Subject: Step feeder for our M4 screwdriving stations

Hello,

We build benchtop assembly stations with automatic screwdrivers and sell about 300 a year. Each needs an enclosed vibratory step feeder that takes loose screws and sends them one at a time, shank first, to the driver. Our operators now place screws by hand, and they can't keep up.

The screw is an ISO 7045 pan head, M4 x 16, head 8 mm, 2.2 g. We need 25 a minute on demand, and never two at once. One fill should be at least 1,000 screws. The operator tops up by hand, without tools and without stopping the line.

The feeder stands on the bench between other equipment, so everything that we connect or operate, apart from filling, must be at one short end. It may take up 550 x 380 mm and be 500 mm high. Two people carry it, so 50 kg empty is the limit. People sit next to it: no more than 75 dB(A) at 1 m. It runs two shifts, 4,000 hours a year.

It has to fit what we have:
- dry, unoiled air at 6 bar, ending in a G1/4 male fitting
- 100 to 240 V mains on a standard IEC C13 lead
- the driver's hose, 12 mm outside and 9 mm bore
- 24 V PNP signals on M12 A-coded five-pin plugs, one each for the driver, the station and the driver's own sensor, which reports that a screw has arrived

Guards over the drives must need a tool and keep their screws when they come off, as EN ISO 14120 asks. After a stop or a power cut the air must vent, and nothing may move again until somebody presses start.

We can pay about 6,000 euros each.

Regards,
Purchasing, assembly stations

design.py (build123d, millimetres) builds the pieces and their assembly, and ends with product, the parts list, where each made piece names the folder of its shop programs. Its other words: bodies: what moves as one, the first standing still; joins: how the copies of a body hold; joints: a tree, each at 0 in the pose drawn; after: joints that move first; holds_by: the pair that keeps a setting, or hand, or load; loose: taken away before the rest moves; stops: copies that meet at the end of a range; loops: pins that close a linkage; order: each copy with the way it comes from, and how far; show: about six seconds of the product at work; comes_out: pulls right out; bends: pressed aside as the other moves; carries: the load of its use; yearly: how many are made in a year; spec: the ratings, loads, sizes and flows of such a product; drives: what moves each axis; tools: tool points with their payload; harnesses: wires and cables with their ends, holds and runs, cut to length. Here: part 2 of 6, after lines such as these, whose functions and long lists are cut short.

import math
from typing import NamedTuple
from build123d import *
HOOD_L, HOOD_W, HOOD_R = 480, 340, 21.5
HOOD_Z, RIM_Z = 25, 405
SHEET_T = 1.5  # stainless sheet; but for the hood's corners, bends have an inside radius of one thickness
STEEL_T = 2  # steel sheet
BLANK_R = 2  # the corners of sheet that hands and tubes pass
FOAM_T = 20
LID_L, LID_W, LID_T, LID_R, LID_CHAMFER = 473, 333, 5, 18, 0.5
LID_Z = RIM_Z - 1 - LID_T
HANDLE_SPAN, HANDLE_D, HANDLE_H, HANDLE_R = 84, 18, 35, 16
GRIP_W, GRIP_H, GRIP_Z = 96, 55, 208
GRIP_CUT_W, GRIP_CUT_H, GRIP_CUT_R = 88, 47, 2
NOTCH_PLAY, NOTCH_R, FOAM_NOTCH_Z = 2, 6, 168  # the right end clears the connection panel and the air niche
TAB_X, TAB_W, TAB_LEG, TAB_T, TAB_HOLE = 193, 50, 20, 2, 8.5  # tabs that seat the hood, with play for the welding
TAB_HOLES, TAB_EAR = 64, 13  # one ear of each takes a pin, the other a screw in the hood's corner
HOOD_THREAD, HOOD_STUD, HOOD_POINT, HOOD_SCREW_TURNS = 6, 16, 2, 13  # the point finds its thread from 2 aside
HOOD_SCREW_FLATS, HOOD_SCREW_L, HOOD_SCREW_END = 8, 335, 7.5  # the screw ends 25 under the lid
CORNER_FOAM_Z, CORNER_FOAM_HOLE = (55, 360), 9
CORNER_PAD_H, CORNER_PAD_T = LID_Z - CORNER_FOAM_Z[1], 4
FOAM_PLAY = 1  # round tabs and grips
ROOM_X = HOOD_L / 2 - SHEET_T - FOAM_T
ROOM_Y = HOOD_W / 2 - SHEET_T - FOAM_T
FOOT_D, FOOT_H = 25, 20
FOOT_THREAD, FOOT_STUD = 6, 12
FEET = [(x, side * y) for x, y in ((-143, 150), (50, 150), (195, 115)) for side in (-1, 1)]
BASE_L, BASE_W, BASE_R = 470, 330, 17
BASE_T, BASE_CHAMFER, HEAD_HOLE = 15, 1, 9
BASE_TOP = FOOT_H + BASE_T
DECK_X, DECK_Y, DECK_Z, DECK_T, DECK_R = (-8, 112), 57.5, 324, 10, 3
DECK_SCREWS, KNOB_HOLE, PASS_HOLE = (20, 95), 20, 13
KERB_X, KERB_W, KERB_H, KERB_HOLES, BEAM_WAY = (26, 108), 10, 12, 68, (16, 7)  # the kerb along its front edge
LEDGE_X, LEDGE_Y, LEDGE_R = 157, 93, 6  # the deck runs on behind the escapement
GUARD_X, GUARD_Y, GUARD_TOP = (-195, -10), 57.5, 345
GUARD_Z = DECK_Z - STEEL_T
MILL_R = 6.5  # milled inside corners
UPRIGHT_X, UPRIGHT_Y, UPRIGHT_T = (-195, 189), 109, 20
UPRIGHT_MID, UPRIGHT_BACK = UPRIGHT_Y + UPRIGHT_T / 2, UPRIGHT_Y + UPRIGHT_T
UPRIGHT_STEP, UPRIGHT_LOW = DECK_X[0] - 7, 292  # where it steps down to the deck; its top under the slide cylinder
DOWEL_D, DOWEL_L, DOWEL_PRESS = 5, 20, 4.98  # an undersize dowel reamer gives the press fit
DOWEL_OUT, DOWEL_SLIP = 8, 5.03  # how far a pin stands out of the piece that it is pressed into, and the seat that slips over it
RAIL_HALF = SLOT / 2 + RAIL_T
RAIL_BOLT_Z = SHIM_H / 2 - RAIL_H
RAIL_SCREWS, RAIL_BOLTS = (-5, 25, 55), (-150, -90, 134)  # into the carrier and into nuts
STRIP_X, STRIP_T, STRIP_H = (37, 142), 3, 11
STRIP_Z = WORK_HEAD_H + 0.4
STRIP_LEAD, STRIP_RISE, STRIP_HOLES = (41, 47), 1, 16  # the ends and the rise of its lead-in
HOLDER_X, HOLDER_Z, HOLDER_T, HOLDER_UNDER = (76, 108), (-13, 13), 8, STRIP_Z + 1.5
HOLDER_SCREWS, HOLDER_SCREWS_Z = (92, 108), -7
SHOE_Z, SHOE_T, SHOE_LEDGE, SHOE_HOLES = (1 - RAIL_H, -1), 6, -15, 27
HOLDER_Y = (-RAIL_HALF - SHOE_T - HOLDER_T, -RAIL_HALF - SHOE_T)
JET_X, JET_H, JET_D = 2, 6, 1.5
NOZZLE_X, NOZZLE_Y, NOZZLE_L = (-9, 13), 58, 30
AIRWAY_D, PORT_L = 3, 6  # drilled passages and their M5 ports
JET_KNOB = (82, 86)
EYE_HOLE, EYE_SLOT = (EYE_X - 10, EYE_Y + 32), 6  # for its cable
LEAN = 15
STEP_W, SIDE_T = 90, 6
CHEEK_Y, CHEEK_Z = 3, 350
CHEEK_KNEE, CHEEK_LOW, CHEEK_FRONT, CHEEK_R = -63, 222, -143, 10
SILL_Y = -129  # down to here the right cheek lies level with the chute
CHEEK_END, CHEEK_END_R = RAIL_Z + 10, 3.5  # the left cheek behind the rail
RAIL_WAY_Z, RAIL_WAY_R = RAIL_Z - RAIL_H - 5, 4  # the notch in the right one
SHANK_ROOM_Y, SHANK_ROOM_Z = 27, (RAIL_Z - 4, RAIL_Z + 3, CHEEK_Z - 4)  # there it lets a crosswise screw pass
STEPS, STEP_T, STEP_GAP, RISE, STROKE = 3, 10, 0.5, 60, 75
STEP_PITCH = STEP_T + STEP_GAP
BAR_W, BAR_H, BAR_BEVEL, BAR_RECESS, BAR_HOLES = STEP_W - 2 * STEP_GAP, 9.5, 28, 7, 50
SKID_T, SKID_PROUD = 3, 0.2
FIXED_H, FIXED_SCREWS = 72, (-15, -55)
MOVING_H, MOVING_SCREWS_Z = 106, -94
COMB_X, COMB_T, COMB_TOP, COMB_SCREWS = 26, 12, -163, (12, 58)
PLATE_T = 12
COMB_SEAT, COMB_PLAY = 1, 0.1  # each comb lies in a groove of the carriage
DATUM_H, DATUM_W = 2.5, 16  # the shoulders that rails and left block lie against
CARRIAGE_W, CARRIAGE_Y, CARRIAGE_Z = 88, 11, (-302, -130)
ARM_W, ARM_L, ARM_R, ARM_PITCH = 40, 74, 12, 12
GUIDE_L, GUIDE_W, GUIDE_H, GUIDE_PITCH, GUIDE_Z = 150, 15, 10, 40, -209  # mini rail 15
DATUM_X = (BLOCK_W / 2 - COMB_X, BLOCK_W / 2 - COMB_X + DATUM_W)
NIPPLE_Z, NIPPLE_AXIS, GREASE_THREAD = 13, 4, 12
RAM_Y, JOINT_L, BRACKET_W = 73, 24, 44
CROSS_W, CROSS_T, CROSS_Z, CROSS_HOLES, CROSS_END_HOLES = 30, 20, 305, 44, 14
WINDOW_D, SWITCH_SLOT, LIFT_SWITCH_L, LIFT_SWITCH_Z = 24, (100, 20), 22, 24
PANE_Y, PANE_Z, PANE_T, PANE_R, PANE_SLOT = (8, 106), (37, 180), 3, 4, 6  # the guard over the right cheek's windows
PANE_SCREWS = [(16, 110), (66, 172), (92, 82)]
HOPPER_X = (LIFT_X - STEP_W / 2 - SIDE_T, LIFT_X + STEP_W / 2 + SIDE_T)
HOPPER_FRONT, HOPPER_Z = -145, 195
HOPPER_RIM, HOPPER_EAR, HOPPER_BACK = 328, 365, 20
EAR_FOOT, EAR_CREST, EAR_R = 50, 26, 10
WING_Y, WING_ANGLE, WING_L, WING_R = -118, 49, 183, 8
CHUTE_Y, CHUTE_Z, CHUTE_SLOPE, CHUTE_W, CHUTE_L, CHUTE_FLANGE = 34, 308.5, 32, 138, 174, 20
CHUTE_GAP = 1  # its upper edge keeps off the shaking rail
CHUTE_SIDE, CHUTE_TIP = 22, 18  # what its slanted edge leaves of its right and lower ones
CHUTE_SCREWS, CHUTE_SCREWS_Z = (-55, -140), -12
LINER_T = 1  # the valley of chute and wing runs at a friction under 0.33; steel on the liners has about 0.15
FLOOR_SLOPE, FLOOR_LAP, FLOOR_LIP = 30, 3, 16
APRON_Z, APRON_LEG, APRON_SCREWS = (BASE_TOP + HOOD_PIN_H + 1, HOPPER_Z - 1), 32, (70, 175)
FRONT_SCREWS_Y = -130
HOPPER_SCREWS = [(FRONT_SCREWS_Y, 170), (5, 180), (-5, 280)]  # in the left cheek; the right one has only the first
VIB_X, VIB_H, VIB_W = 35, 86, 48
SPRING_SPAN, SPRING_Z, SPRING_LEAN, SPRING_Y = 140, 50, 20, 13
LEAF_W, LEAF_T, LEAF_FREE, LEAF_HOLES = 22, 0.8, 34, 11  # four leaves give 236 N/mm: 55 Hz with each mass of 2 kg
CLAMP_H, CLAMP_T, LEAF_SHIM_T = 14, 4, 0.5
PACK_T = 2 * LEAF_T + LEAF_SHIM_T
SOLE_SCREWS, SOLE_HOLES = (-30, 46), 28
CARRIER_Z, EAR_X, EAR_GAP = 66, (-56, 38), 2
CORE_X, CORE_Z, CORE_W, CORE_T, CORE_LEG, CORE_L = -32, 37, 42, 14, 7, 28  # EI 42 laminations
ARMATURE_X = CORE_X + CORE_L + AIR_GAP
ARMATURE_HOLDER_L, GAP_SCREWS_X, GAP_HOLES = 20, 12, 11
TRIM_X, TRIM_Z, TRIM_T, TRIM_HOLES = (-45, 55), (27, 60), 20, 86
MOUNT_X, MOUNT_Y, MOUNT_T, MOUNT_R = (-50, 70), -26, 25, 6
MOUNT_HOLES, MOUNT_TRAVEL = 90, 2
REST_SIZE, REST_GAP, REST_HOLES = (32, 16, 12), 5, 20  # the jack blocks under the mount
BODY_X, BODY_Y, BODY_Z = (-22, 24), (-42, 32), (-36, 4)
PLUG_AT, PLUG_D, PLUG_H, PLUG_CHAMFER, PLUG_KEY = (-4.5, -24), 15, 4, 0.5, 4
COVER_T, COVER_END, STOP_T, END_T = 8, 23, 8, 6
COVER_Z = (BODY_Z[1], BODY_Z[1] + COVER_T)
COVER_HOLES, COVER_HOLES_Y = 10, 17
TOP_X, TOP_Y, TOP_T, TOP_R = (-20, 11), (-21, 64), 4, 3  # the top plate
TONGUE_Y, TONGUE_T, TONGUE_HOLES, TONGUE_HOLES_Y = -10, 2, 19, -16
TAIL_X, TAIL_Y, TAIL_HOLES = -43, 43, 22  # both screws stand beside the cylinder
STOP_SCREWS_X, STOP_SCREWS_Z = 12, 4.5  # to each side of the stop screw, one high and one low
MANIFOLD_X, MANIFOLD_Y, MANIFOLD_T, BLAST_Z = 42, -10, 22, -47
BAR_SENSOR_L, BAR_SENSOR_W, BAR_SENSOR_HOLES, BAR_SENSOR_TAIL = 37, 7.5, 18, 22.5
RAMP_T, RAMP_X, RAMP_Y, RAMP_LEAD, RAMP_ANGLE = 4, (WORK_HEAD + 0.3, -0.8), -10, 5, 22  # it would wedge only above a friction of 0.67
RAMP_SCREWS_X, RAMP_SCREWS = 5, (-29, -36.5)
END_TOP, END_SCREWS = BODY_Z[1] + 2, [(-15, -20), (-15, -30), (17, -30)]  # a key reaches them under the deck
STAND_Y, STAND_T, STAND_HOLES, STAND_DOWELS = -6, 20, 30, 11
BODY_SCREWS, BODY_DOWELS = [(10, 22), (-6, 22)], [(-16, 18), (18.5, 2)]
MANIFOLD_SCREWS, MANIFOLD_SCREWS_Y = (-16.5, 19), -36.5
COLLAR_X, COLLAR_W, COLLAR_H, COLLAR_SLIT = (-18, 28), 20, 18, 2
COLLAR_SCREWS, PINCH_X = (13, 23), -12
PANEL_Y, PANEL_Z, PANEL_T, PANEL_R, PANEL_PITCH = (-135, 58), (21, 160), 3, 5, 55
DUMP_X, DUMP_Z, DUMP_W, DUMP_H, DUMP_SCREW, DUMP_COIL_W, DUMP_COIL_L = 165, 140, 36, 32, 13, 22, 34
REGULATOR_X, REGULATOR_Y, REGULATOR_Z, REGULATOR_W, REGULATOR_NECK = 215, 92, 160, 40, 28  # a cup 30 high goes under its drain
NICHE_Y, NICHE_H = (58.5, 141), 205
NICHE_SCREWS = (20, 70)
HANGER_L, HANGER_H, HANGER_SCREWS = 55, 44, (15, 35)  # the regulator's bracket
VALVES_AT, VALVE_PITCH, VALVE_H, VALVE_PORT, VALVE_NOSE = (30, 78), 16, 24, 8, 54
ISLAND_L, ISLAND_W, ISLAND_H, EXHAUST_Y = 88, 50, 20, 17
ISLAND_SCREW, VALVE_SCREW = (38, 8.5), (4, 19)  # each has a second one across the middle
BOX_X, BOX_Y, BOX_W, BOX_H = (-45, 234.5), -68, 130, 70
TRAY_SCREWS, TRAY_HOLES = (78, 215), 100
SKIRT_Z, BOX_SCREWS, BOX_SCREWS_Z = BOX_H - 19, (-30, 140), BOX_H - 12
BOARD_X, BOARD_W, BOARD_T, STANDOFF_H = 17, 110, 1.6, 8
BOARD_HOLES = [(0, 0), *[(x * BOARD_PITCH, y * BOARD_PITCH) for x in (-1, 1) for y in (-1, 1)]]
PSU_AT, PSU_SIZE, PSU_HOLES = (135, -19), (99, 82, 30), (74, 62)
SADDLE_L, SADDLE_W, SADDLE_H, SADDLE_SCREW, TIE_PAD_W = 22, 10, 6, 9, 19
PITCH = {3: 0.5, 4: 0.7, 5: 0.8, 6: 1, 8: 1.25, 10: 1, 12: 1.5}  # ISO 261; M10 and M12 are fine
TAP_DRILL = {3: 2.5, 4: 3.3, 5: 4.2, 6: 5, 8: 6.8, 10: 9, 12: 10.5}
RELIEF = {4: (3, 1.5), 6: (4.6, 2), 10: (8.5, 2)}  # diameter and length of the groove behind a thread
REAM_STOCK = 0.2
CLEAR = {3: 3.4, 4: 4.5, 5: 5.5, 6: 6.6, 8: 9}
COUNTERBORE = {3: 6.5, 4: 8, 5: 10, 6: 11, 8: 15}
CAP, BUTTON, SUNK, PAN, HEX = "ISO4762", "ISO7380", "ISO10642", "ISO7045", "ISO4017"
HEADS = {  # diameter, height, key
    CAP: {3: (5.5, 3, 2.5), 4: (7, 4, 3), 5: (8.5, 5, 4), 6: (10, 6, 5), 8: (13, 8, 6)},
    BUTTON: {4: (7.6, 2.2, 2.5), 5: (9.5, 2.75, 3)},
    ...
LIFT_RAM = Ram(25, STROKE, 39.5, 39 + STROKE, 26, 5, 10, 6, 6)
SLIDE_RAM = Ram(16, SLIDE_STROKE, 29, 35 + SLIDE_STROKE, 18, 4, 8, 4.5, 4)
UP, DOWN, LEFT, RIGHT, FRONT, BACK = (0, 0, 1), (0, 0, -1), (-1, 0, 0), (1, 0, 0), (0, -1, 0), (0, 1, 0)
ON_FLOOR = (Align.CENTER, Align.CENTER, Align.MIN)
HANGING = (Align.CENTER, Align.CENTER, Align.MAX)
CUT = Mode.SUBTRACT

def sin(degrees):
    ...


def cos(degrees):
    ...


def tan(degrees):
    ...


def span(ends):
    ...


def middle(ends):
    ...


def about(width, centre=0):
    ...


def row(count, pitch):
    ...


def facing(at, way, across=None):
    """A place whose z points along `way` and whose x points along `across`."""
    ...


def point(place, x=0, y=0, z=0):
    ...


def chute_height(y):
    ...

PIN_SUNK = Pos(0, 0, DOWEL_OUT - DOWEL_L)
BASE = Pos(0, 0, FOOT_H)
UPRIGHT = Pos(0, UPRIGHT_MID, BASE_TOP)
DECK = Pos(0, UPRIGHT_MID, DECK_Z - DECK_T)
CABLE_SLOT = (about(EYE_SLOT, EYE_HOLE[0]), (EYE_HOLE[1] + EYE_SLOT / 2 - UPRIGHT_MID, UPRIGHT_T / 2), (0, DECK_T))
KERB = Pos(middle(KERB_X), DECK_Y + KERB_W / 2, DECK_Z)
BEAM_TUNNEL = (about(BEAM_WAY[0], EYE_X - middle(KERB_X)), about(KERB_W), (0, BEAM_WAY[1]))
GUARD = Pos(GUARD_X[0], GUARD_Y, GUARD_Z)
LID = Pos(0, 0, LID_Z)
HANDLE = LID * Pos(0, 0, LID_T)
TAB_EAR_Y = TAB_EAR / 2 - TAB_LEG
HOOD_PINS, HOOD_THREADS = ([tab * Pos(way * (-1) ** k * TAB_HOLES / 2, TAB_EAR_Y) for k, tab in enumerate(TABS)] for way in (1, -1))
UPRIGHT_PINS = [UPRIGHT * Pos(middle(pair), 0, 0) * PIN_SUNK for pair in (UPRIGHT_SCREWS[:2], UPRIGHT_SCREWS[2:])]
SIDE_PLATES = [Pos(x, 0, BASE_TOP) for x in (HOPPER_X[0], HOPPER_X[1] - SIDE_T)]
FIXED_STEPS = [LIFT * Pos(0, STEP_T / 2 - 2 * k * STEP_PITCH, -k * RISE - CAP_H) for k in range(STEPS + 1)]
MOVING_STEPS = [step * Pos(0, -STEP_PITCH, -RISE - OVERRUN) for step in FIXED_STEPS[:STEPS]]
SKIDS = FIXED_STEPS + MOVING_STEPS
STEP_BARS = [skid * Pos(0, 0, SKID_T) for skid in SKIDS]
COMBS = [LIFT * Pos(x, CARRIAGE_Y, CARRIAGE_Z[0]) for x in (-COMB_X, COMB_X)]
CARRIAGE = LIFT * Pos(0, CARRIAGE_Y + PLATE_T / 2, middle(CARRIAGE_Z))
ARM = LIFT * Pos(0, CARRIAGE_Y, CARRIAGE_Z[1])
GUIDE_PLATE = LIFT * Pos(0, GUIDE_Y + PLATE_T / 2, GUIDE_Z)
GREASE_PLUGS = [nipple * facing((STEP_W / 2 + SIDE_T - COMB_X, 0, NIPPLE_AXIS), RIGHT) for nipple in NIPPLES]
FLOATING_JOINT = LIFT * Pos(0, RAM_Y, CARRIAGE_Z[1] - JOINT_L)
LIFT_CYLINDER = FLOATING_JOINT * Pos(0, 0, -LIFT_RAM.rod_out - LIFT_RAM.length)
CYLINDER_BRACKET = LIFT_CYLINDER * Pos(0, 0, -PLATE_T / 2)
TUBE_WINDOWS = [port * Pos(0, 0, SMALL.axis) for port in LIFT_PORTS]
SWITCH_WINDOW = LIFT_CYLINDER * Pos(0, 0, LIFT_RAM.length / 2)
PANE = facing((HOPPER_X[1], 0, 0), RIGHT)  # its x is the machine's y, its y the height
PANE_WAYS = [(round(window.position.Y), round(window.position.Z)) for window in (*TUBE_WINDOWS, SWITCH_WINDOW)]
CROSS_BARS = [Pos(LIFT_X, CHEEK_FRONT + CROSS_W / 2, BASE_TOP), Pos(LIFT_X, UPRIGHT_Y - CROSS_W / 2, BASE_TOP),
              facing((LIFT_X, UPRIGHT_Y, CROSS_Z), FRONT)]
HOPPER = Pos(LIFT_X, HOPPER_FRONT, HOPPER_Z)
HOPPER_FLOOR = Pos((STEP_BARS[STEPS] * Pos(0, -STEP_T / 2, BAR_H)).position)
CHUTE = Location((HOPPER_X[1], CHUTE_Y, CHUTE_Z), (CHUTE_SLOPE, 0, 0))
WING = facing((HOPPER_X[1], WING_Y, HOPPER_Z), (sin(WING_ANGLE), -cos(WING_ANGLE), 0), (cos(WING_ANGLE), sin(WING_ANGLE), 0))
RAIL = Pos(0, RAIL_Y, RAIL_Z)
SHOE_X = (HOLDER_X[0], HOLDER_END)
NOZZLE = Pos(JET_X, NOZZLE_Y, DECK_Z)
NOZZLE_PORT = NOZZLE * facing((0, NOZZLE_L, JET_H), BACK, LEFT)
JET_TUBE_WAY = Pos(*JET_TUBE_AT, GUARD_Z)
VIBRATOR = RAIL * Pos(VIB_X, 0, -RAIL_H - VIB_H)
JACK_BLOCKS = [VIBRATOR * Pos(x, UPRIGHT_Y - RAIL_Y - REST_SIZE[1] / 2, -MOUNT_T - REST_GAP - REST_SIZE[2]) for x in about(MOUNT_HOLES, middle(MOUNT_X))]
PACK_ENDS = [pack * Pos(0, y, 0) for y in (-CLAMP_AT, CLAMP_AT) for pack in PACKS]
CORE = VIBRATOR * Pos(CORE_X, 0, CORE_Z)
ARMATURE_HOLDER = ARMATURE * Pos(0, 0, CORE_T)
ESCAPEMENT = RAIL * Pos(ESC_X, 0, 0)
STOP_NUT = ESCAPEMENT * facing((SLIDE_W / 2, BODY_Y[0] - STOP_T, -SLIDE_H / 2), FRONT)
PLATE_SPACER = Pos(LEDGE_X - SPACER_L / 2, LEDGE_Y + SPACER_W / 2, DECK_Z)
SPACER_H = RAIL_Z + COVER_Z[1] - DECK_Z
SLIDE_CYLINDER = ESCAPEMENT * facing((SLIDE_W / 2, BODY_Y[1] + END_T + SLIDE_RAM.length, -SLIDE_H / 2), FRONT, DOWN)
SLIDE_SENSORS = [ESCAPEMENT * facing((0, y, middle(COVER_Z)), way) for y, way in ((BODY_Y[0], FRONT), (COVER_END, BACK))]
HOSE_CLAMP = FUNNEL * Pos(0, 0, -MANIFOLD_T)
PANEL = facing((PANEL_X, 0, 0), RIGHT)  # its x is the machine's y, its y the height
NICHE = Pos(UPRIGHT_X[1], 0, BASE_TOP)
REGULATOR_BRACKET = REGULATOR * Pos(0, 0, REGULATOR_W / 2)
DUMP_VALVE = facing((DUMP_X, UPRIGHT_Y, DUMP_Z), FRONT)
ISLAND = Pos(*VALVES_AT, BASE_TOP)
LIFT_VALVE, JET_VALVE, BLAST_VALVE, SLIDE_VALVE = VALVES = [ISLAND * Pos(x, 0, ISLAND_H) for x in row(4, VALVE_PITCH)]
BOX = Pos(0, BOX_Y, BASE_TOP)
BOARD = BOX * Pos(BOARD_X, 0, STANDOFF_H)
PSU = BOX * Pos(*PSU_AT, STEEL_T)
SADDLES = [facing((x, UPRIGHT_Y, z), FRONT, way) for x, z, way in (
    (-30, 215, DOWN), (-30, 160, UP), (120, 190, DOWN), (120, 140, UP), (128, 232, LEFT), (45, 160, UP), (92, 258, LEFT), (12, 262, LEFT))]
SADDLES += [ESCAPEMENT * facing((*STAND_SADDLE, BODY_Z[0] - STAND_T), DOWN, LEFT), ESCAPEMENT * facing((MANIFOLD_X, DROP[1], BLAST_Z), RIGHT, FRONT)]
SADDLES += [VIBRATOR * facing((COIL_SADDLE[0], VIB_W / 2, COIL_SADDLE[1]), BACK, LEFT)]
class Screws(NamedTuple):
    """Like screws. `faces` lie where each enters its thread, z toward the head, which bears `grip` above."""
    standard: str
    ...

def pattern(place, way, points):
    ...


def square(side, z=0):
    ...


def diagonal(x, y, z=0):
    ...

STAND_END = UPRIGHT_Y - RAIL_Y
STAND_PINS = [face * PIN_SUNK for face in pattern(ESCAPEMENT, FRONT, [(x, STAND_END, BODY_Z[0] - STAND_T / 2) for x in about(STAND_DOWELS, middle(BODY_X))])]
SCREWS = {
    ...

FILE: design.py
    "Joint screw": Screws(CAP, 6, 20, PLATE_T, [FLOATING_JOINT * Pos(0, 0, JOINT_L)]),
    "Lift cylinder screw": Screws(CAP, 5, 16, 7, pattern(LIFT_CYLINDER, DOWN, square(LIFT_RAM.holes))),
    "Hopper screw": Screws(BUTTON, 4, 6, SHEET_T, [*pattern(SIDE_PLATES[0], LEFT, [(0, *at) for at in HOPPER_SCREWS]),
                                                    SIDE_PLATES[1] * facing((SIDE_T, *HOPPER_SCREWS[0]), RIGHT)]),
    "Lift guard screw": Screws(BUTTON, 4, 6, SHEET_T, [facing((x, FRONT_SCREWS_Y, z), way) for x, way in zip(HOPPER_X, (LEFT, RIGHT)) for z in APRON_SCREWS]),
    "Window guard screw": Screws(BUTTON, 4, 8, PANE_T, [PANE * Pos(*at) for at in PANE_SCREWS]),
    "Chute screw": Screws(BUTTON, 4, 6, SHEET_T, pattern(CHUTE, RIGHT, [(0, y, CHUTE_SCREWS_Z) for y in CHUTE_SCREWS])),
    "Mount screw": Screws(CAP, 8, 40, UPRIGHT_T + 1.6, pattern(VIBRATOR, BACK, [(x, STAND_END, -MOUNT_T / 2) for x in about(MOUNT_HOLES, middle(MOUNT_X))])),
    "Jack block screw": Screws(CAP, 4, 25, REST_SIZE[1], [rest * facing((x, REST_SIZE[1] / 2, REST_SIZE[2] / 2), FRONT) for rest in JACK_BLOCKS for x in about(REST_HOLES)]),
    "Height screw": Screws(HEX, 5, 25, 25 - REST_GAP - REST_SIZE[2], [rest * facing((0, 0, 0), DOWN) for rest in JACK_BLOCKS]),
    "Vibrator screw": Screws(CAP, 6, 30, 18.5, pattern(VIBRATOR, DOWN, [(x, y, 0) for x in SOLE_SCREWS for y in about(SOLE_HOLES)])),
    "Spring screw": Screws(CAP, 4, 16, PACK_T + CLAMP_T, [end * Pos(x, 0, 0) for end in PACK_ENDS for x in about(LEAF_HOLES)]),
    "Trim screw": Screws(CAP, 6, 30, TRIM_T, pattern(VIBRATOR, FRONT, [(x, -VIB_W / 2, SPRING_Z) for x in about(TRIM_HOLES, middle(TRIM_X))])),
    "Core screw": Screws(CAP, 3, 20, CORE_T, pattern(CORE, UP, [(CORE_LEG / 2, y, 0) for y in about(CORE_W - CORE_LEG)])),
    "Armature screw": Screws(CAP, 3, 20, CORE_T, pattern(ARMATURE_HOLDER, DOWN, [(CORE_LEG / 2, y, 0) for y in about(CORE_W - CORE_LEG)])),
    "Gap screw": Screws(CAP, 4, 20, 12, pattern(VIBRATOR, UP, [(ARMATURE_X + GAP_SCREWS_X, y, CARRIER_Z) for y in about(GAP_HOLES)])),
    "Rail screw": Screws(SUNK, 4, 30, 2 * RAIL_HALF, pattern(RAIL, FRONT, [(x, RAIL_HALF, RAIL_BOLT_Z) for x in RAIL_SCREWS])),
    "Rail bolt": Screws(SUNK, 4, 30, 2 * RAIL_HALF, pattern(RAIL, FRONT, [(x, RAIL_HALF, RAIL_BOLT_Z) for x in RAIL_BOLTS])),
    "Holder bolt": Screws(CAP, 4, 35, 2 * RAIL_HALF + 8, pattern(RAIL, FRONT, [(x, RAIL_HALF, RAIL_BOLT_Z) for x in about(SHOE_HOLES, middle(SHOE_X))])),
    "Holder screw": Screws(CAP, 3, 10, 4.8, pattern(RAIL, FRONT, [(x, HOLDER_Y[1], HOLDER_SCREWS_Z) for x in HOLDER_SCREWS])),
    "Strip screw": Screws(CAP, 3, 10, STRIP_T, pattern(RAIL, BACK, [(x, -STRIP_T / 2, STRIP_Z + STRIP_H / 2) for x in about(STRIP_HOLES, middle(HOLDER_X))])),
    "Stand screw": Screws(CAP, 6, 35, UPRIGHT_T, pattern(ESCAPEMENT, BACK, [(x, STAND_END, BODY_Z[0] - STAND_T / 2) for x in about(STAND_HOLES, middle(BODY_X))])),
    "Body screw": Screws(CAP, 5, 20, 13, pattern(ESCAPEMENT, DOWN, [(*at, BODY_Z[0]) for at in BODY_SCREWS])),
    "Cover screw": Screws(SUNK, 4, 16, COVER_T, pattern(ESCAPEMENT, UP, [(x, COVER_HOLES_Y, COVER_Z[0]) for x in about(COVER_HOLES, -BAR_SENSOR_HOLES / 2)])),
    "Long tongue screw": Screws(CAP, 4, 16, COVER_T + TONGUE_T, [ESCAPEMENT * Pos(PLUG_AT[0] - TONGUE_HOLES / 2, TONGUE_HOLES_Y, COVER_Z[0])]),
    "Tongue screw": Screws(CAP, 4, 8, TONGUE_T, [ESCAPEMENT * Pos(PLUG_AT[0] + TONGUE_HOLES / 2, TONGUE_HOLES_Y, COVER_Z[1])]),
    "Spacer screw": Screws(SUNK, 3, 25, SPACER_H + TOP_T, [PLATE_SPACER * Pos(x, 0, 0) for x in about(TAIL_HOLES)]),
    "Ramp screw": Screws(SUNK, 3, 8, RAMP_T, pattern(ESCAPEMENT, DOWN, [(RAMP_SCREWS_X, y, COVER_Z[0]) for y in RAMP_SCREWS])),
    "Stop plate screw": Screws(CAP, 3, 8, 4, [STOP_NUT * Pos(*at) for at in diagonal(STOP_SCREWS_X, -STOP_SCREWS_Z, -STOP_T)]),
    "End plate screw": Screws(CAP, 4, 12, END_T, pattern(ESCAPEMENT, BACK, [(x, BODY_Y[1], z) for x, z in END_SCREWS])),
    "Slide cylinder screw": Screws(SUNK, 4, 12, END_T, pattern(SLIDE_CYLINDER, UP, square(SLIDE_RAM.holes, SLIDE_RAM.length))),
    "Manifold screw": Screws(CAP, 4, 25, MANIFOLD_T - 4.5, pattern(ESCAPEMENT, DOWN, [(x, MANIFOLD_SCREWS_Y, BODY_Z[0]) for x in MANIFOLD_SCREWS])),
    "Hose clamp screw": Screws(CAP, 4, 25, COLLAR_H, pattern(HOSE_CLAMP, DOWN, [(x, 0, 0) for x in COLLAR_SCREWS])),
    "Pinch screw": Screws(CAP, 4, 20, (COLLAR_W + COLLAR_SLIT) / 2, pattern(HOSE_CLAMP, FRONT, [(PINCH_X, COLLAR_SLIT / 2, -COLLAR_H / 2)])),
    "Slide sensor screw": Screws(PAN, 3, 10, 5, [sensor * Pos(x, 0, 0) for sensor in SLIDE_SENSORS for x in about(BAR_SENSOR_HOLES)]),
    "Panel screw": Screws(BUTTON, 5, 12, PANEL_T, pattern(PANEL, UP, [(middle(PANEL_Y) + x, FOOT_H + BASE_T / 2, -PANEL_T) for x in row(4, PANEL_PITCH)])),
    "Niche screw": Screws(BUTTON, 5, 12, SHEET_T, pattern(NICHE, RIGHT, [(0, UPRIGHT_MID, z) for z in NICHE_SCREWS])),
    "Bracket screw": Screws(BUTTON, 5, 12, STEEL_T + SHEET_T,
                            pattern(REGULATOR_BRACKET, FRONT, [(UPRIGHT_MID - REGULATOR_Y, REGULATOR_X - UPRIGHT_X[1], z) for z in HANGER_SCREWS])),
    "Dump valve screw": Screws(CAP, 4, 40, DUMP_H, pattern(DUMP_VALVE, UP, diagonal(DUMP_SCREW, DUMP_SCREW))),
    "Island screw": Screws(CAP, 4, 30, ISLAND_H, pattern(ISLAND, UP, diagonal(*ISLAND_SCREW))),
    "Valve screw": Screws(CAP, 3, 30, VALVE_H, [valve * Pos(*at) for valve in VALVES for at in diagonal(*VALVE_SCREW)]),
    "Tray screw": Screws(BUTTON, 4, 10, STEEL_T, pattern(BOX, UP, [(x, y, 0) for x in TRAY_SCREWS for y in about(TRAY_HOLES)])),
    "Box screw": Screws(BUTTON, 4, 8, STEEL_T, [BOX * facing((x, side * BOX_W / 2, BOX_SCREWS_Z), (0, side, 0)) for side in (-1, 1) for x in BOX_SCREWS]),
    "Supply screw": Screws(PAN, 3, 4, STEEL_T, pattern(PSU, DOWN, [(x, y, 0) for x in about(PSU_HOLES[0]) for y in about(PSU_HOLES[1])])),  # may enter 2 at most
    "Board screw": Screws(PAN, 3, 6, BOARD_T, [BOARD * Pos(*at) for at in BOARD_HOLES]),
    "Saddle screw": Screws(BUTTON, 4, 10, 3, [saddle * Pos(SADDLE_SCREW, 0, 0) for saddle in SADDLES]),
}

# ---------------------------------------------------------------- features


def outline(*corners):
    """A face through corners (x, y) or (x, y, radius)."""
    face = Face(Wire.make_polygon([corner[:2] for corner in corners]))
    for x, y, radius in (corner for corner in corners if len(corner) == 3):
        face = face.fillet_2d(radius, [face.vertices().sort_by_distance((x, y, 0))[0]])
    return face


def trench(x, y, radius):
    """The section of a cut whose floor meets both walls in this radius."""
    return outline((x[0], y[0], radius), (x[1], y[0], radius), (x[1], y[1]), (x[0], y[1]))


def folded(t, *line, radius=None):
    """The section of sheet `t` thick along a middle line, bent to this inside radius or to one thickness."""
    line, radius = [Vector(*p) for p in line], radius or t
    ways = [(b - a).normalized() for a, b in zip(line, line[1:])]
    sides = {1: [], -1: []}
    for at, before, after in zip(line, [ways[0], *ways], [*ways, ways[-1]]):
        across = Vector(UP).cross(before + after) / (1 + before.dot(after))
        turn = before.cross(after).Z
        for side, corners in sides.items():
            corner = at + across * side * t / 2
            corners.append((corner.X, corner.Y, radius if side * turn > 0 else radius + t) if abs(turn) > 1e-6 else (corner.X, corner.Y))
    return outline(*sides[-1], *reversed(sides[1]))


def round_corners(sheet, t):
    """Rounds the corners of the blank that this sheet is folded from."""
    through = sheet.edges().filter_by(lambda edge: abs(edge.length - t) < 1e-6)
    bends = sheet.faces().filter_by(GeomType.CYLINDER)
    fillet([edge for edge in through if all(edge.distance_to(bend) > BLANK_R for bend in bends)], BLANK_R)


def block(x, y, z, mode=Mode.ADD):
    """A box between the ends given for each axis."""
    with Locations((x[0], y[0], z[0])):
        Box(span(x), span(y), span(z), align=Align.MIN, mode=mode)


def rounds(d, z, places=(Location(),), mode=Mode.ADD):
    """A cylinder between the heights z at each place."""
    with Locations(*places), Locations((0, 0, z[0])):
        Cylinder(d / 2, span(z), align=ON_FLOOR, mode=mode)


def holes(d, z, places=(Location(),)):
    rounds(d, z, places, CUT)


def hexagon(flats, z, mode=Mode.ADD):
    corners = [(flats / 2 / cos(30) * cos(60 * k), flats / 2 / cos(30) * sin(60 * k), z[0]) for k in range(6)]
    add(Solid.extrude(Face(Wire.make_polygon(corners)), (0, 0, span(z))), mode=mode)


def turned(*profile):
    """A solid of revolution about z through (radius, z)."""
    return Solid.revolve(Plane.XZ * outline(*profile), 360, Axis.Z)


def within(piece, places):
    """Places of the machine, as the piece that stands at `piece` has them."""
    return [piece.inverse() * place for place in places]


def drilled(d, depth, places):
    """Blind holes that end in the drill's point."""
    hole = turned((0, 0), (d / 2, 0), (d / 2, -depth), (0, -depth - d / 2 / tan(59)))
    add([place * hole for place in places], mode=CUT)


def blind_threads(d, depth, places):
    """Threads `depth` deep, their tap drill two pitches deeper."""
    drilled(TAP_DRILL[d], depth + 2 * PITCH[d], places)
    holes(d, (-depth, 0), places)


def pin_seats(pins, piece):
    """Blind reamed holes that slip over the ends of these pins."""
    mouths = [pin * PIN_SUNK.inverse() * Rot(180, 0, 0) for pin in within(piece, pins)]
    drilled(DOWEL_D - REAM_STOCK, DOWEL_OUT + 2, mouths)
    holes(DOWEL_SLIP, (-DOWEL_OUT - 1.5, 0), mouths)


def stud_profile(d, length):
    """A turned thread below z = 0, from its tip to the relief at the shoulder."""
    (neck, relief), r = RELIEF[d], d / 2
    return [(0, -length), (neck / 2, -length), (r, r - neck / 2 - length), (r, -relief), (neck / 2, -relief), (neck / 2, 0)]


def tapped(name, piece, through=0):
    """The threads for these screws: blind, two pitches past the tip, or through a wall of the given thickness."""
    screws = SCREWS[name]
    if through:
        holes(screws.d, (-through, 0), within(piece, screws.faces))
    else:
        blind_threads(screws.d, screws.length - screws.grip + 2 * PITCH[screws.d], within(piece, screws.faces))


def cleared(name, piece, counterbore=False):
    """The clearance holes for these screws, with the countersink or counterbore for their heads."""
    screws = SCREWS[name]
    seats, r = within(piece, screws.seats), CLEAR[screws.d] / 2
    if screws.standard == SUNK:
        rim = HEADS[SUNK][screws.d][0] / 2
        hole = turned((0, 3), (rim, 3), (rim, 0), (r, r - rim), (r, -screws.grip), (0, -screws.grip))
        add([seat * hole for seat in seats], mode=CUT)
    else:
        holes(2 * r, (-screws.grip, 0), seats)
    if counterbore:
        holes(COUNTERBORE[screws.d], (0, 10), seats)


def slotted(name, piece, travel, turn=0):
    """Counterbored slots, in which the piece is set by `travel` under these screws."""
    screws = SCREWS[name]
    for width, height in ((CLEAR[screws.d], -screws.grip), (COUNTERBORE[screws.d], 10)):
        with BuildPart(mode=Mode.PRIVATE) as slot:
            with BuildSketch():
                SlotCenterToCenter(travel, width, rotation=turn)
            extrude(amount=height)
        add([seat * slot.part for seat in within(piece, screws.seats)], mode=CUT)


# ---------------------------------------------------------------- hood and lid


def hood_notch(floor, low, rear):
    """The right end's opening, over a lower edge at `floor`: it steps up from the connection panel to the air niche."""
    front, step, high = PANEL_Y[0] - NOTCH_PLAY, NICHE_Y[0] - NOTCH_PLAY, BASE_TOP + NICHE_H + NOTCH_PLAY
    return outline((front, 0), (rear, 0), *[(y, z - floor, NOTCH_R) for y, z in ((rear, high), (step, high), (step, low), (front, low))])


def make_shell():
    """One brushed strip, welded shut above the notch."""
    with BuildPart() as shell:
        with BuildSketch():
            RectangleRounded(HOOD_L, HOOD_W, HOOD_R)
            RectangleRounded(HOOD_L - 2 * SHEET_T, HOOD_W - 2 * SHEET_T, HOOD_R - SHEET_T, mode=CUT)
        extrude(amount=RIM_Z - HOOD_Z)
        with BuildSketch(Plane.YZ):
            with Locations((0, GRIP_Z - HOOD_Z)):
                RectangleRounded(GRIP_CUT_W, GRIP_CUT_H, GRIP_CUT_R)
        extrude(amount=HOOD_L / 2, both=True, mode=CUT)
        with BuildSketch(Plane.YZ):
            add(hood_notch(HOOD_Z, PANEL_Z[1] + NOTCH_PLAY, NICHE_Y[1] + NOTCH_PLAY))
        extrude(amount=HOOD_L / 2, mode=CUT)
    return shell.part


def make_hood_tab():
    """Screwed to the base, so that the hood is a fixed guard and its grips carry the machine."""
    half = TAB_T / 2
    with BuildPart() as tab:
        with BuildSketch(Plane.YZ):
            add(folded(TAB_T, (-TAB_LEG, half), (-half, half), (-half, TAB_LEG)))
        extrude(amount=TAB_W / 2, both=True)
        round_corners(tab, TAB_T)
        with BuildSketch():
            with Locations((0, TAB_EAR_Y)):
                SlotCenterToCenter(TAB_HOLES, TAB_EAR)
        extrude(amount=TAB_T)
        holes(TAB_HOLE, (0, TAB_T), [Pos(x, TAB_EAR_Y) for x in about(TAB_HOLES)])
    return tab.part


def hood_stud():
    """The pointed thread of a hood screw."""
    r = HOOD_THREAD / 2
    return [(0, -HOOD_STUD), (r - HOOD_POINT, -HOOD_STUD), (r, HOOD_POINT - HOOD_STUD), *stud_profile(HOOD_THREAD, HOOD_STUD)[3:]]


def make_hood_screw():
    """A hexagon rod in the hood's corner. It is undone from above once the lid is off, and stays in the hood."""
    with BuildPart() as screw:
        hexagon(HOOD_SCREW_FLATS, (0, HOOD_SCREW_L))
        with BuildSketch(Plane.XZ):
            Polygon(*hood_stud(), (0, 0), align=None)
        revolve(axis=Axis.Z)
        with BuildSketch(Plane.XZ):  # leads the nut driver on
            with Locations((HOOD_SCREW_END / 2, HOOD_SCREW_L)):
                Polygon((0, 0), (2, -2), (2, 0), align=None)
        revolve(axis=Axis.Z, mode=CUT)
    return screw.part

def make_side_lining():
    with BuildPart() as lining:
        with BuildSketch():
            Rectangle(2 * ROOM_X, LID_Z - BASE_TOP, align=(Align.CENTER, Align.MIN))
            with Locations((-TAB_X, 0), (TAB_X, 0)):
                RectangleRounded(TAB_HOLES + TAB_EAR + 2 * FOAM_PLAY, 2 * (TAB_LEG + 2 * FOAM_PLAY), FOAM_PLAY, mode=CUT)
        extrude(amount=FOAM_T)
    return lining.part


def make_left_lining():
    with BuildPart() as lining:
        with BuildSketch():
            Rectangle(2 * ROOM_Y, LID_Z - BASE_TOP, align=(Align.CENTER, Align.MIN))
            with Locations((0, GRIP_Z - BASE_TOP)):
                RectangleRounded(GRIP_CUT_W + 2 * FOAM_PLAY, GRIP_CUT_H + 2 * FOAM_PLAY, GRIP_CUT_R, mode=CUT)
        extrude(amount=FOAM_T)
    return lining.part


def make_right_lining():
    with BuildPart() as lining:
        add(make_left_lining())
        with BuildSketch():
            add(hood_notch(BASE_TOP, FOAM_NOTCH_Z, HOOD_W / 2))
        extrude(amount=FOAM_T, mode=CUT)
    return lining.part


def make_corner_lining():
    """Sleeves the hood screw, so that it can't ring with the vibrator; a nut driver has room above it."""
    with BuildPart() as lining:
        with BuildSketch():
            Circle(FOAM_T)
            Rectangle(FOAM_T, FOAM_T, align=Align.MIN, mode=Mode.INTERSECT)
            with Locations((TAB_EAR / 2, TAB_EAR / 2)):
                Circle(CORNER_FOAM_HOLE / 2, mode=CUT)
        extrude(amount=span(CORNER_FOAM_Z))
    return lining.part


def make_corner_pad():
    """Carries the lid's corner, round the head of the hood screw."""
    with BuildPart() as pad:
        with BuildSketch():
            Circle(FOAM_T)
            Circle(FOAM_T - CORNER_PAD_T, mode=CUT)
            Rectangle(FOAM_T, FOAM_T, align=Align.MIN, mode=Mode.INTERSECT)
        extrude(amount=CORNER_PAD_H)
    return pad.part


def make_grip():
    """A recessed tray that snaps into the shell."""
    edge = GRIP_CUT_H / 2
    with BuildPart() as grip:
        with BuildSketch():
            RectangleRounded(GRIP_W, GRIP_H, 4)
        extrude(amount=2.5)
        chamfer(grip.faces().sort_by(Axis.Z)[-1].edges(), 1)
        with BuildSketch():
            RectangleRounded(GRIP_CUT_W - 0.3, GRIP_CUT_H - 0.3, 2.5)
        extrude(amount=-19)
        with BuildSketch(Plane.YZ):  # the scoop for the fingers
            add(outline((4 - edge, 2.5), (-2, -17, 6), (edge - 2, -17, 3), (edge - 2, -1), (edge - 5, -1), (edge - 5, 2.5)))
        extrude(amount=GRIP_CUT_W / 2 - 3, both=True, mode=CUT)
        with BuildSketch(Plane.YZ):  # barbs
            Polygon((edge - 0.2, -SHEET_T), (edge + 0.6, -SHEET_T), (edge - 0.2, -SHEET_T - 6), align=None)
            mirror(about=Plane.YZ)
        extrude(amount=20, both=True)
    return grip.part


def make_lid():
    with BuildPart() as lid:
        with BuildSketch():
            RectangleRounded(LID_L, LID_W, LID_R)
        extrude(amount=LID_T)
        chamfer(lid.edges().filter_by(Plane.XY), LID_CHAMFER)
        cleared("Handle screw", LID)
    return lid.part


def make_handle():
    left, right = about(HANDLE_SPAN)
    with BuildPart() as handle:
        with BuildLine(Plane.XZ):
            FilletPolyline((left, 0), (left, HANDLE_H), (right, HANDLE_H), (right, 0), radius=HANDLE_R)
        with BuildSketch():
            with Locations((left, 0)):
                Circle(HANDLE_D / 2)
        sweep()
        tapped("Handle screw", HANDLE)
    return handle.part


# ---------------------------------------------------------------- frame


def make_base():
    with BuildPart() as base:
        with BuildSketch():
            RectangleRounded(BASE_L, BASE_W, BASE_R)
        extrude(amount=BASE_T)
        chamfer(base.edges().filter_by(Plane.XY), BASE_CHAMFER)
        holes(FOOT_THREAD, (0, BASE_T), FEET)
        holes(DOWEL_PRESS, (-BASE_T, BASE_T), within(BASE, HOOD_PINS + UPRIGHT_PINS))
        holes(HOOD_THREAD, (-BASE_T, 0), within(BASE, HOOD_THREADS))
        holes(HEAD_HOLE, (0, BASE_T), within(BASE, SCREWS["Supply screw"].seats))  # room for their heads
        cleared("Upright screw", BASE, counterbore=True)
        for name in ("Cross bar screw", "Island screw", "Tray screw"):
            tapped(name, BASE, through=BASE_T)
        tapped("Panel screw", BASE)
    return base.part


def make_foot():
    with BuildPart() as foot:
        Cylinder(FOOT_D / 2, FOOT_H, align=HANGING)
        fillet(foot.faces().sort_by(Axis.Z)[0].edges(), 1)
        Cylinder(FOOT_THREAD / 2, FOOT_STUD, align=ON_FLOOR)
    return foot.part


def make_upright():
    """Carries vibrator and escapement; its top steps down from the guard to the deck to the slide cylinder."""
    (left, right), step = UPRIGHT_X, UPRIGHT_STEP
    high, mid, low = GUARD_Z - BASE_TOP, DECK_Z - DECK_T - BASE_TOP, UPRIGHT_LOW - BASE_TOP
    with BuildPart() as upright:
        with BuildSketch(Plane.XZ):
            add(outline((left, 0), (right, 0), (right, low), (DECK_X[1], low, MILL_R), (DECK_X[1], mid), (step, mid, MILL_R), (step, high), (left, high)))
            with Locations(*[(face.position.X, face.position.Z) for face in within(UPRIGHT, SCREWS["Mount screw"].faces)]):
                SlotCenterToCenter(MOUNT_TRAVEL, CLEAR[8], rotation=90, mode=CUT)  # the rail's height is set in these
        extrude(amount=UPRIGHT_T / 2, both=True)
        for name in ("Upright screw", "Guard screw", "Small guard screw", "Deck screw", "Saddle screw", "Jack block screw",
                     "Niche screw", "Bracket screw", "Dump valve screw"):
            tapped(name, UPRIGHT)
        tapped("Cross bar screw", UPRIGHT, through=UPRIGHT_T)
        cleared("Stand screw", UPRIGHT)
        holes(DOWEL_PRESS, (-UPRIGHT_T, DOWEL_L), within(UPRIGHT, STAND_PINS))
        pin_seats(UPRIGHT_PINS, UPRIGHT)
    return upright.part


def make_back_guard():
    """Keeps screws that overshoot the rail out of the lift's drive."""
    half = STEEL_T / 2
    with BuildPart() as guard:
        with BuildSketch(Plane.YZ):
            add(folded(STEEL_T, (half, GUARD_TOP - GUARD_Z), (half, half), (UPRIGHT_BACK - GUARD_Y, half)))
        extrude(amount=span(GUARD_X))
        round_corners(guard, STEEL_T)
        cleared("Guard screw", GUARD)
        cleared("Small guard screw", GUARD)
        holes(PASS_HOLE, (0, STEEL_T), within(GUARD, [JET_TUBE_WAY]))
    return guard.part


def deck_plate():
    """The deck before its cable slot is cut."""
    (left, right), front, ledge, back = DECK_X, DECK_Y - UPRIGHT_MID, LEDGE_Y - UPRIGHT_MID, UPRIGHT_T / 2
    with BuildPart() as deck:
        with BuildSketch():
            add(outline((left, front, DECK_R), (right, front, DECK_R), (right, ledge, LEDGE_R), (LEDGE_X, ledge, DECK_R), (LEDGE_X, back), (left, back, DECK_R)))
            # the jet throttle's knob and the rail sensor's cable pass through
            for (x, y), d in ((JET_KNOB, KNOB_HOLE), (EYE_HOLE, PASS_HOLE)):
                with Locations((x, y - UPRIGHT_MID)):
                    Circle(d / 2, mode=CUT)
        extrude(amount=DECK_T)
        cleared("Deck screw", DECK, counterbore=True)
        for name in ("Kerb screw", "Nozzle screw", "Rail sensor screw", "Jet throttle screw", "Spacer screw"):
            tapped(name, DECK, through=DECK_T)
        tapped("Blast throttle screw", DECK)
    return deck.part


def make_deck():
    """The rail sensor's cable is laid in from behind."""
    with BuildPart() as deck:
        add(deck_plate())
        block(*CABLE_SLOT, CUT)
    return deck.part


def make_kerb():
    """Keeps a stray screw off the deck and on the rail, which carries it past the sensor; the beam passes under it."""
    with BuildPart() as kerb:
        with BuildSketch():
            RectangleRounded(span(KERB_X), KERB_W, 1.5)
        extrude(amount=KERB_H)
        block(*BEAM_TUNNEL, CUT)
        cleared("Kerb screw", KERB, counterbore=True)
    return kerb.part


def make_nozzle():
    """Blows across the rail at head height."""
    with BuildPart() as nozzle:
        block(NOZZLE_X, (0, NOZZLE_L), (0, 2 * JET_H))
        fillet(nozzle.edges().filter_by(Axis.Z), 1.5)
        port = within(NOZZLE, [NOZZLE_PORT])
        blind_threads(5, PORT_L, port)
        drilled(AIRWAY_D, NOZZLE_L - 4, port)
        holes(JET_D, (-NOZZLE_L, 0), port)
        cleared("Nozzle screw", NOZZLE, counterbore=True)
    return nozzle.part


# ---------------------------------------------------------------- step lift and hopper


def side_plate(place, at_rail, at_floor):
    """A cheek of the lift, with these corners of its top edge beside the rail and beside the hopper's floor."""
    corners = [(CHEEK_FRONT, BASE_TOP), (UPRIGHT_Y, BASE_TOP), (UPRIGHT_Y, GUARD_Z), *at_rail, (CHUTE_Y, CHEEK_Z), (CHEEK_Y, CHEEK_Z),
               (CHEEK_KNEE, chute_height(CHEEK_KNEE), CHEEK_R), at_floor, (CHEEK_FRONT, CHEEK_LOW)]
    with BuildPart() as plate:
        with BuildSketch(Plane.YZ):
            add(outline(*[(y, z - BASE_TOP, *radius) for y, z, *radius in corners]))
        extrude(amount=SIDE_T)
        cleared("Side screw", place)
        for name in ("Hopper screw", "Chute screw", "Lift guard screw", "Window guard screw"):
            tapped(name, place, through=SIDE_T)
        holes(GREASE_THREAD, (-SIDE_T, 0), within(place, GREASE_PLUGS))  # the grease gun reaches a block through it when the lift is down
    return plate.part


def make_left_side_plate():
    """Closes the end of the rail."""
    return side_plate(SIDE_PLATES[0], [(GUARD_Y - CHEEK_END_R, GUARD_Z, CHEEK_END_R), (GUARD_Y - CHEEK_END_R, CHEEK_END)], (WING_Y, CHEEK_LOW, CHEEK_R))


def make_right_side_plate():
    """The rail passes through its notch; the lift's switches are set and changed through its slot."""
    back, (low, knee, high) = GUARD_Y + 1, SHANK_ROOM_Z
    notch = [(back, GUARD_Z), (back, RAIL_WAY_Z, RAIL_WAY_R), (CHUTE_Y, RAIL_WAY_Z, RAIL_WAY_R),
             (CHUTE_Y, low), (SHANK_ROOM_Y, knee, RAIL_WAY_R), (SHANK_ROOM_Y, high, RAIL_WAY_R), (CHUTE_Y, high)]
    with BuildPart() as plate:
        add(side_plate(SIDE_PLATES[1], notch, (SILL_Y, chute_height(SILL_Y), CHEEK_END_R)))
        with BuildSketch(Plane.YZ):
            with Locations(*[(window.position.Y, window.position.Z - BASE_TOP) for window in TUBE_WINDOWS]):
                Circle(WINDOW_D / 2)
            with Locations((SWITCH_WINDOW.position.Y, SWITCH_WINDOW.position.Z - BASE_TOP)):
                SlotOverall(*SWITCH_SLOT, rotation=90 - LEAN)
        extrude(amount=SIDE_T, mode=CUT)
    return plate.part


def make_window_guard():
    """Keeps fingers from the lift's drive and shows the switches' lamps; it slides over their cables and the tubes."""
    with BuildPart() as guard:
        with BuildSketch():
            with Locations((middle(PANE_Y), middle(PANE_Z))):
                RectangleRounded(span(PANE_Y), span(PANE_Z), PANE_R)
            for y, z in PANE_WAYS:
                SlotCenterPoint((PANE_Y[1], z), (y - PANE_SLOT / 2, z), PANE_SLOT, mode=CUT)
        extrude(amount=PANE_T)
        cleared("Window guard screw", PANE)
    return guard.part


def make_cross_bar():
    with BuildPart() as bar:
        Box(STEP_W, CROSS_W, CROSS_T, align=ON_FLOOR)
        cleared("Cross bar screw", CROSS_BARS[0], counterbore=True)
        tapped("Side screw", CROSS_BARS[0])
    return bar.part


def make_fixed_step():
    with BuildPart() as step:
        Box(STEP_W, STEP_T, FIXED_H, align=HANGING)
        tapped("Side screw", FIXED_STEPS[0])
        tapped("Bar screw", FIXED_STEPS[0])
    return step.part


def make_moving_step():
    with BuildPart() as step:
        Box(BAR_W, STEP_T, MOVING_H, align=HANGING)
        cleared("Step screw", MOVING_STEPS[0])
        tapped("Bar screw", MOVING_STEPS[0])
    return step.part


def make_skid():
    """Stands proud at the back and keeps the metal of two steps apart; it runs 0.3 clear."""
    with BuildPart() as skid:
        with BuildSketch():
            with Locations((0, SKID_PROUD / 2)):
                Rectangle(BAR_W, STEP_T + SKID_PROUD)
        extrude(amount=SKID_T)
        cleared("Bar screw", SKIDS[0])
    return skid.part


def make_step_bar():
    """Its bevel and the lean tip the screws back onto the next step."""
    front, back = about(STEP_T)
    with BuildPart() as bar:
        with BuildSketch(Plane.YZ):
            Polygon((front, 0), (back, 0), (back, BAR_H - STEP_T * tan(BAR_BEVEL)), (front, BAR_H), align=None)
        extrude(amount=BAR_W / 2, both=True)
        cleared("Bar screw", STEP_BARS[0])
        holes(BAR_RECESS, (0, BAR_H), within(STEP_BARS[0], SCREWS["Bar screw"].seats))
    return bar.part


def make_comb():
    """A stair that reaches under the fixed steps; each riser carries a moving step."""
    risers = [-CARRIAGE_Y - STEP_GAP - 2 * k * STEP_PITCH for k in range(STEPS)]
    treads = [COMB_TOP - CARRIAGE_Z[0] - k * RISE for k in range(STEPS)]
    stair = [(risers[0], treads[0])]
    for k in range(1, STEPS):
        stair += [(risers[k - 1], treads[k], MILL_R), (risers[k], treads[k])]
    with BuildPart() as comb:
        with BuildSketch(Plane.YZ):
            add(outline((COMB_SEAT, 0), (COMB_SEAT, treads[0]), *stair, (risers[-1], 0)))
        extrude(amount=(COMB_T - COMB_PLAY) / 2, both=True)
        tapped("Step screw", COMBS[0])
        holes(SCREWS["Step screw"].d, (risers[0] - COMB_SEAT, 0), within(COMBS[0], SCREWS["Step screw"].faces[:1]))  # the top thread runs through
        tapped("Comb screw", COMBS[0])
    return comb.part


def make_carriage():
    """The left block lies against its shoulder and the right one aligns itself; grooves locate the combs."""
    (front, back), height = about(PLATE_T), about(span(CARRIAGE_Z))
    with BuildPart() as carriage:
        Box(CARRIAGE_W, PLATE_T, span(CARRIAGE_Z))
        block(DATUM_X, (back, back + DATUM_H), height)
        for x in (-COMB_X, COMB_X):
            block(about(COMB_T, x), (front, front + COMB_SEAT), height, CUT)
        cleared("Comb screw", CARRIAGE, counterbore=True)
        cleared("Block screw", CARRIAGE, counterbore=True)
        tapped("Arm screw", CARRIAGE)
    return carriage.part


def make_lift_arm():
    left, right = about(ARM_W)
    with BuildPart() as arm:
        with BuildSketch():
            add(outline((left, 0), (right, 0), (right, ARM_L, ARM_R), (left, ARM_L, ARM_R)))
        extrude(amount=PLATE_T)
        cleared("Arm screw", ARM, counterbore=True)
        cleared("Joint screw", ARM)
    return arm.part


def make_guide_plate():
    with BuildPart() as plate:
        Box(STEP_W, PLATE_T, GUIDE_L)
        with Locations((0, -PLATE_T / 2, 0)):  # both rails lie against this shoulder
            Box(2 * COMB_X - GUIDE_W, DATUM_H, GUIDE_L, align=(Align.CENTER, Align.MAX, Align.CENTER))
        tapped("Guide screw", GUIDE_PLATE, through=PLATE_T)
        tapped("Side screw", GUIDE_PLATE)
    return plate.part


def make_cylinder_bracket():
    with BuildPart() as bracket:
        Box(STEP_W, BRACKET_W, PLATE_T)
        cleared("Lift cylinder screw", CYLINDER_BRACKET, counterbore=True)
        tapped("Side screw", CYLINDER_BRACKET)
    return bracket.part


def make_hopper_wall():
    """Wraps the cheeks; its slanted wing stands on the chute and leads rejected screws back."""
    half = SHEET_T / 2
    side, knee, back = span(HOPPER_X) / 2, WING_Y - HOPPER_FRONT, HOPPER_BACK - HOPPER_FRONT
    rim, ear = HOPPER_RIM - HOPPER_Z, HOPPER_EAR - HOPPER_Z
    bend = (side + half, knee - half * tan((90 - WING_ANGLE) / 2))
    on_chute = [(along, chute_height(WING_Y + along * sin(WING_ANGLE)) - HOPPER_Z) for along in (2, WING_L)]
    with BuildPart() as wall:
        with BuildSketch():
            add(folded(SHEET_T, (-side - half, back), (-side - half, -half), (side + half, -half), bend,
                       (bend[0] + 3 * cos(WING_ANGLE), bend[1] + 3 * sin(WING_ANGLE))))
        extrude(amount=rim)
        with BuildSketch(Plane(HOPPER.inverse() * WING)):
            add(outline(*on_chute, (WING_L, rim, WING_R), (2, rim)))
        extrude(amount=SHEET_T)
        with BuildSketch(Plane.YZ.offset(-side)):  # the ear beside the top steps
            add(outline((back - EAR_FOOT, rim), (back, rim), (back, ear, WING_R), (back - EAR_CREST, ear, EAR_R)))
        extrude(amount=-SHEET_T)
        cleared("Hopper screw", HOPPER)
    return wall.part


def make_lift_guard():
    """Closes the front under the hopper, where the steps come down toward the cross bar."""
    half = SHEET_T / 2
    side = span(HOPPER_X) / 2 + half
    with BuildPart() as guard:
        with BuildSketch(Plane.XY.offset(APRON_Z[0] - HOPPER_Z)):
            add(folded(SHEET_T, (-side, APRON_LEG), (-side, -half), (side, -half), (side, APRON_LEG)))
        extrude(amount=span(APRON_Z))
        round_corners(guard, SHEET_T)
        cleared("Lift guard screw", HOPPER)
    return guard.part


def make_hopper_floor():
    """Lies on the crest of the lowest fixed step; its lip is spot welded to the front wall."""
    half = SHEET_T / 2
    low = (FLOOR_LAP * cos(FLOOR_SLOPE) + half * sin(FLOOR_SLOPE), half * cos(FLOOR_SLOPE) - FLOOR_LAP * sin(FLOOR_SLOPE))
    front = HOPPER_FRONT + half - HOPPER_FLOOR.position.Y
    high = low[1] + (low[0] - front) * tan(FLOOR_SLOPE)
    with BuildPart() as floor:
        with BuildSketch(Plane.YZ):
            add(folded(SHEET_T, low, (front, high), (front, high + FLOOR_LIP)))
        extrude(amount=BAR_W / 2, both=True)
    return floor.part


def make_return_chute():
    half = SHEET_T / 2
    with BuildPart() as chute:
        with BuildSketch(Plane.XZ.offset(CHUTE_GAP)):
            add(folded(SHEET_T, (half, -CHUTE_FLANGE), (half, -half), (CHUTE_W, -half)))
        extrude(amount=CHUTE_L - CHUTE_GAP)
        with BuildSketch():
            Polygon((CHUTE_W, -CHUTE_SIDE), (CHUTE_TIP, -CHUTE_L), (CHUTE_W, -CHUTE_L), align=None)
        extrude(amount=-SHEET_T, mode=CUT)
        with BuildSketch(Plane.YZ):  # the flange ends upright beside the rail
            with Locations((-CHUTE_GAP, 0)):
                Polygon((0, -2 * SHEET_T), (-CHUTE_FLANGE * tan(CHUTE_SLOPE), -CHUTE_FLANGE), (0, -CHUTE_FLANGE), align=None)
        extrude(amount=SHEET_T, mode=CUT)
        cleared("Chute screw", CHUTE)
    return chute.part


def make_chute_liner():
    """Runs on over the chute's bend and the cheek's edge, into the hopper."""
    def down_slope(y):
        return (y - CHUTE_Y) / cos(CHUTE_SLOPE) + LINER_T * tan(CHUTE_SLOPE)

    end, knee = WING_L * cos(WING_ANGLE), down_slope(CHEEK_KNEE - CHEEK_R / 2)
    at_wing = [(x, down_slope(WING_Y + x * tan(WING_ANGLE))) for x in (-SIDE_T, end)]
    with BuildPart() as liner:
        with BuildSketch():
            Polygon(*at_wing, (end, -CHUTE_GAP), (0, -CHUTE_GAP), (0, knee), (-SIDE_T, knee), align=None)
        extrude(amount=LINER_T)
    return liner.part


def make_wing_liner():
    """Stands on the chute's liner, and leads the screws off the cheek's edge."""
    start, rim = -SIDE_T / cos(WING_ANGLE), HOPPER_RIM - HOPPER_Z
    foot = [(along, chute_height(point(WING, along, 0, -LINER_T)[1]) + LINER_T / cos(CHUTE_SLOPE) - HOPPER_Z) for along in (start, WING_L)]
    with BuildPart() as liner:
        with BuildSketch():
            add(outline(*foot, (WING_L, rim, WING_R), (start, rim, WING_R)))
        extrude(amount=LINER_T)
    return liner.part
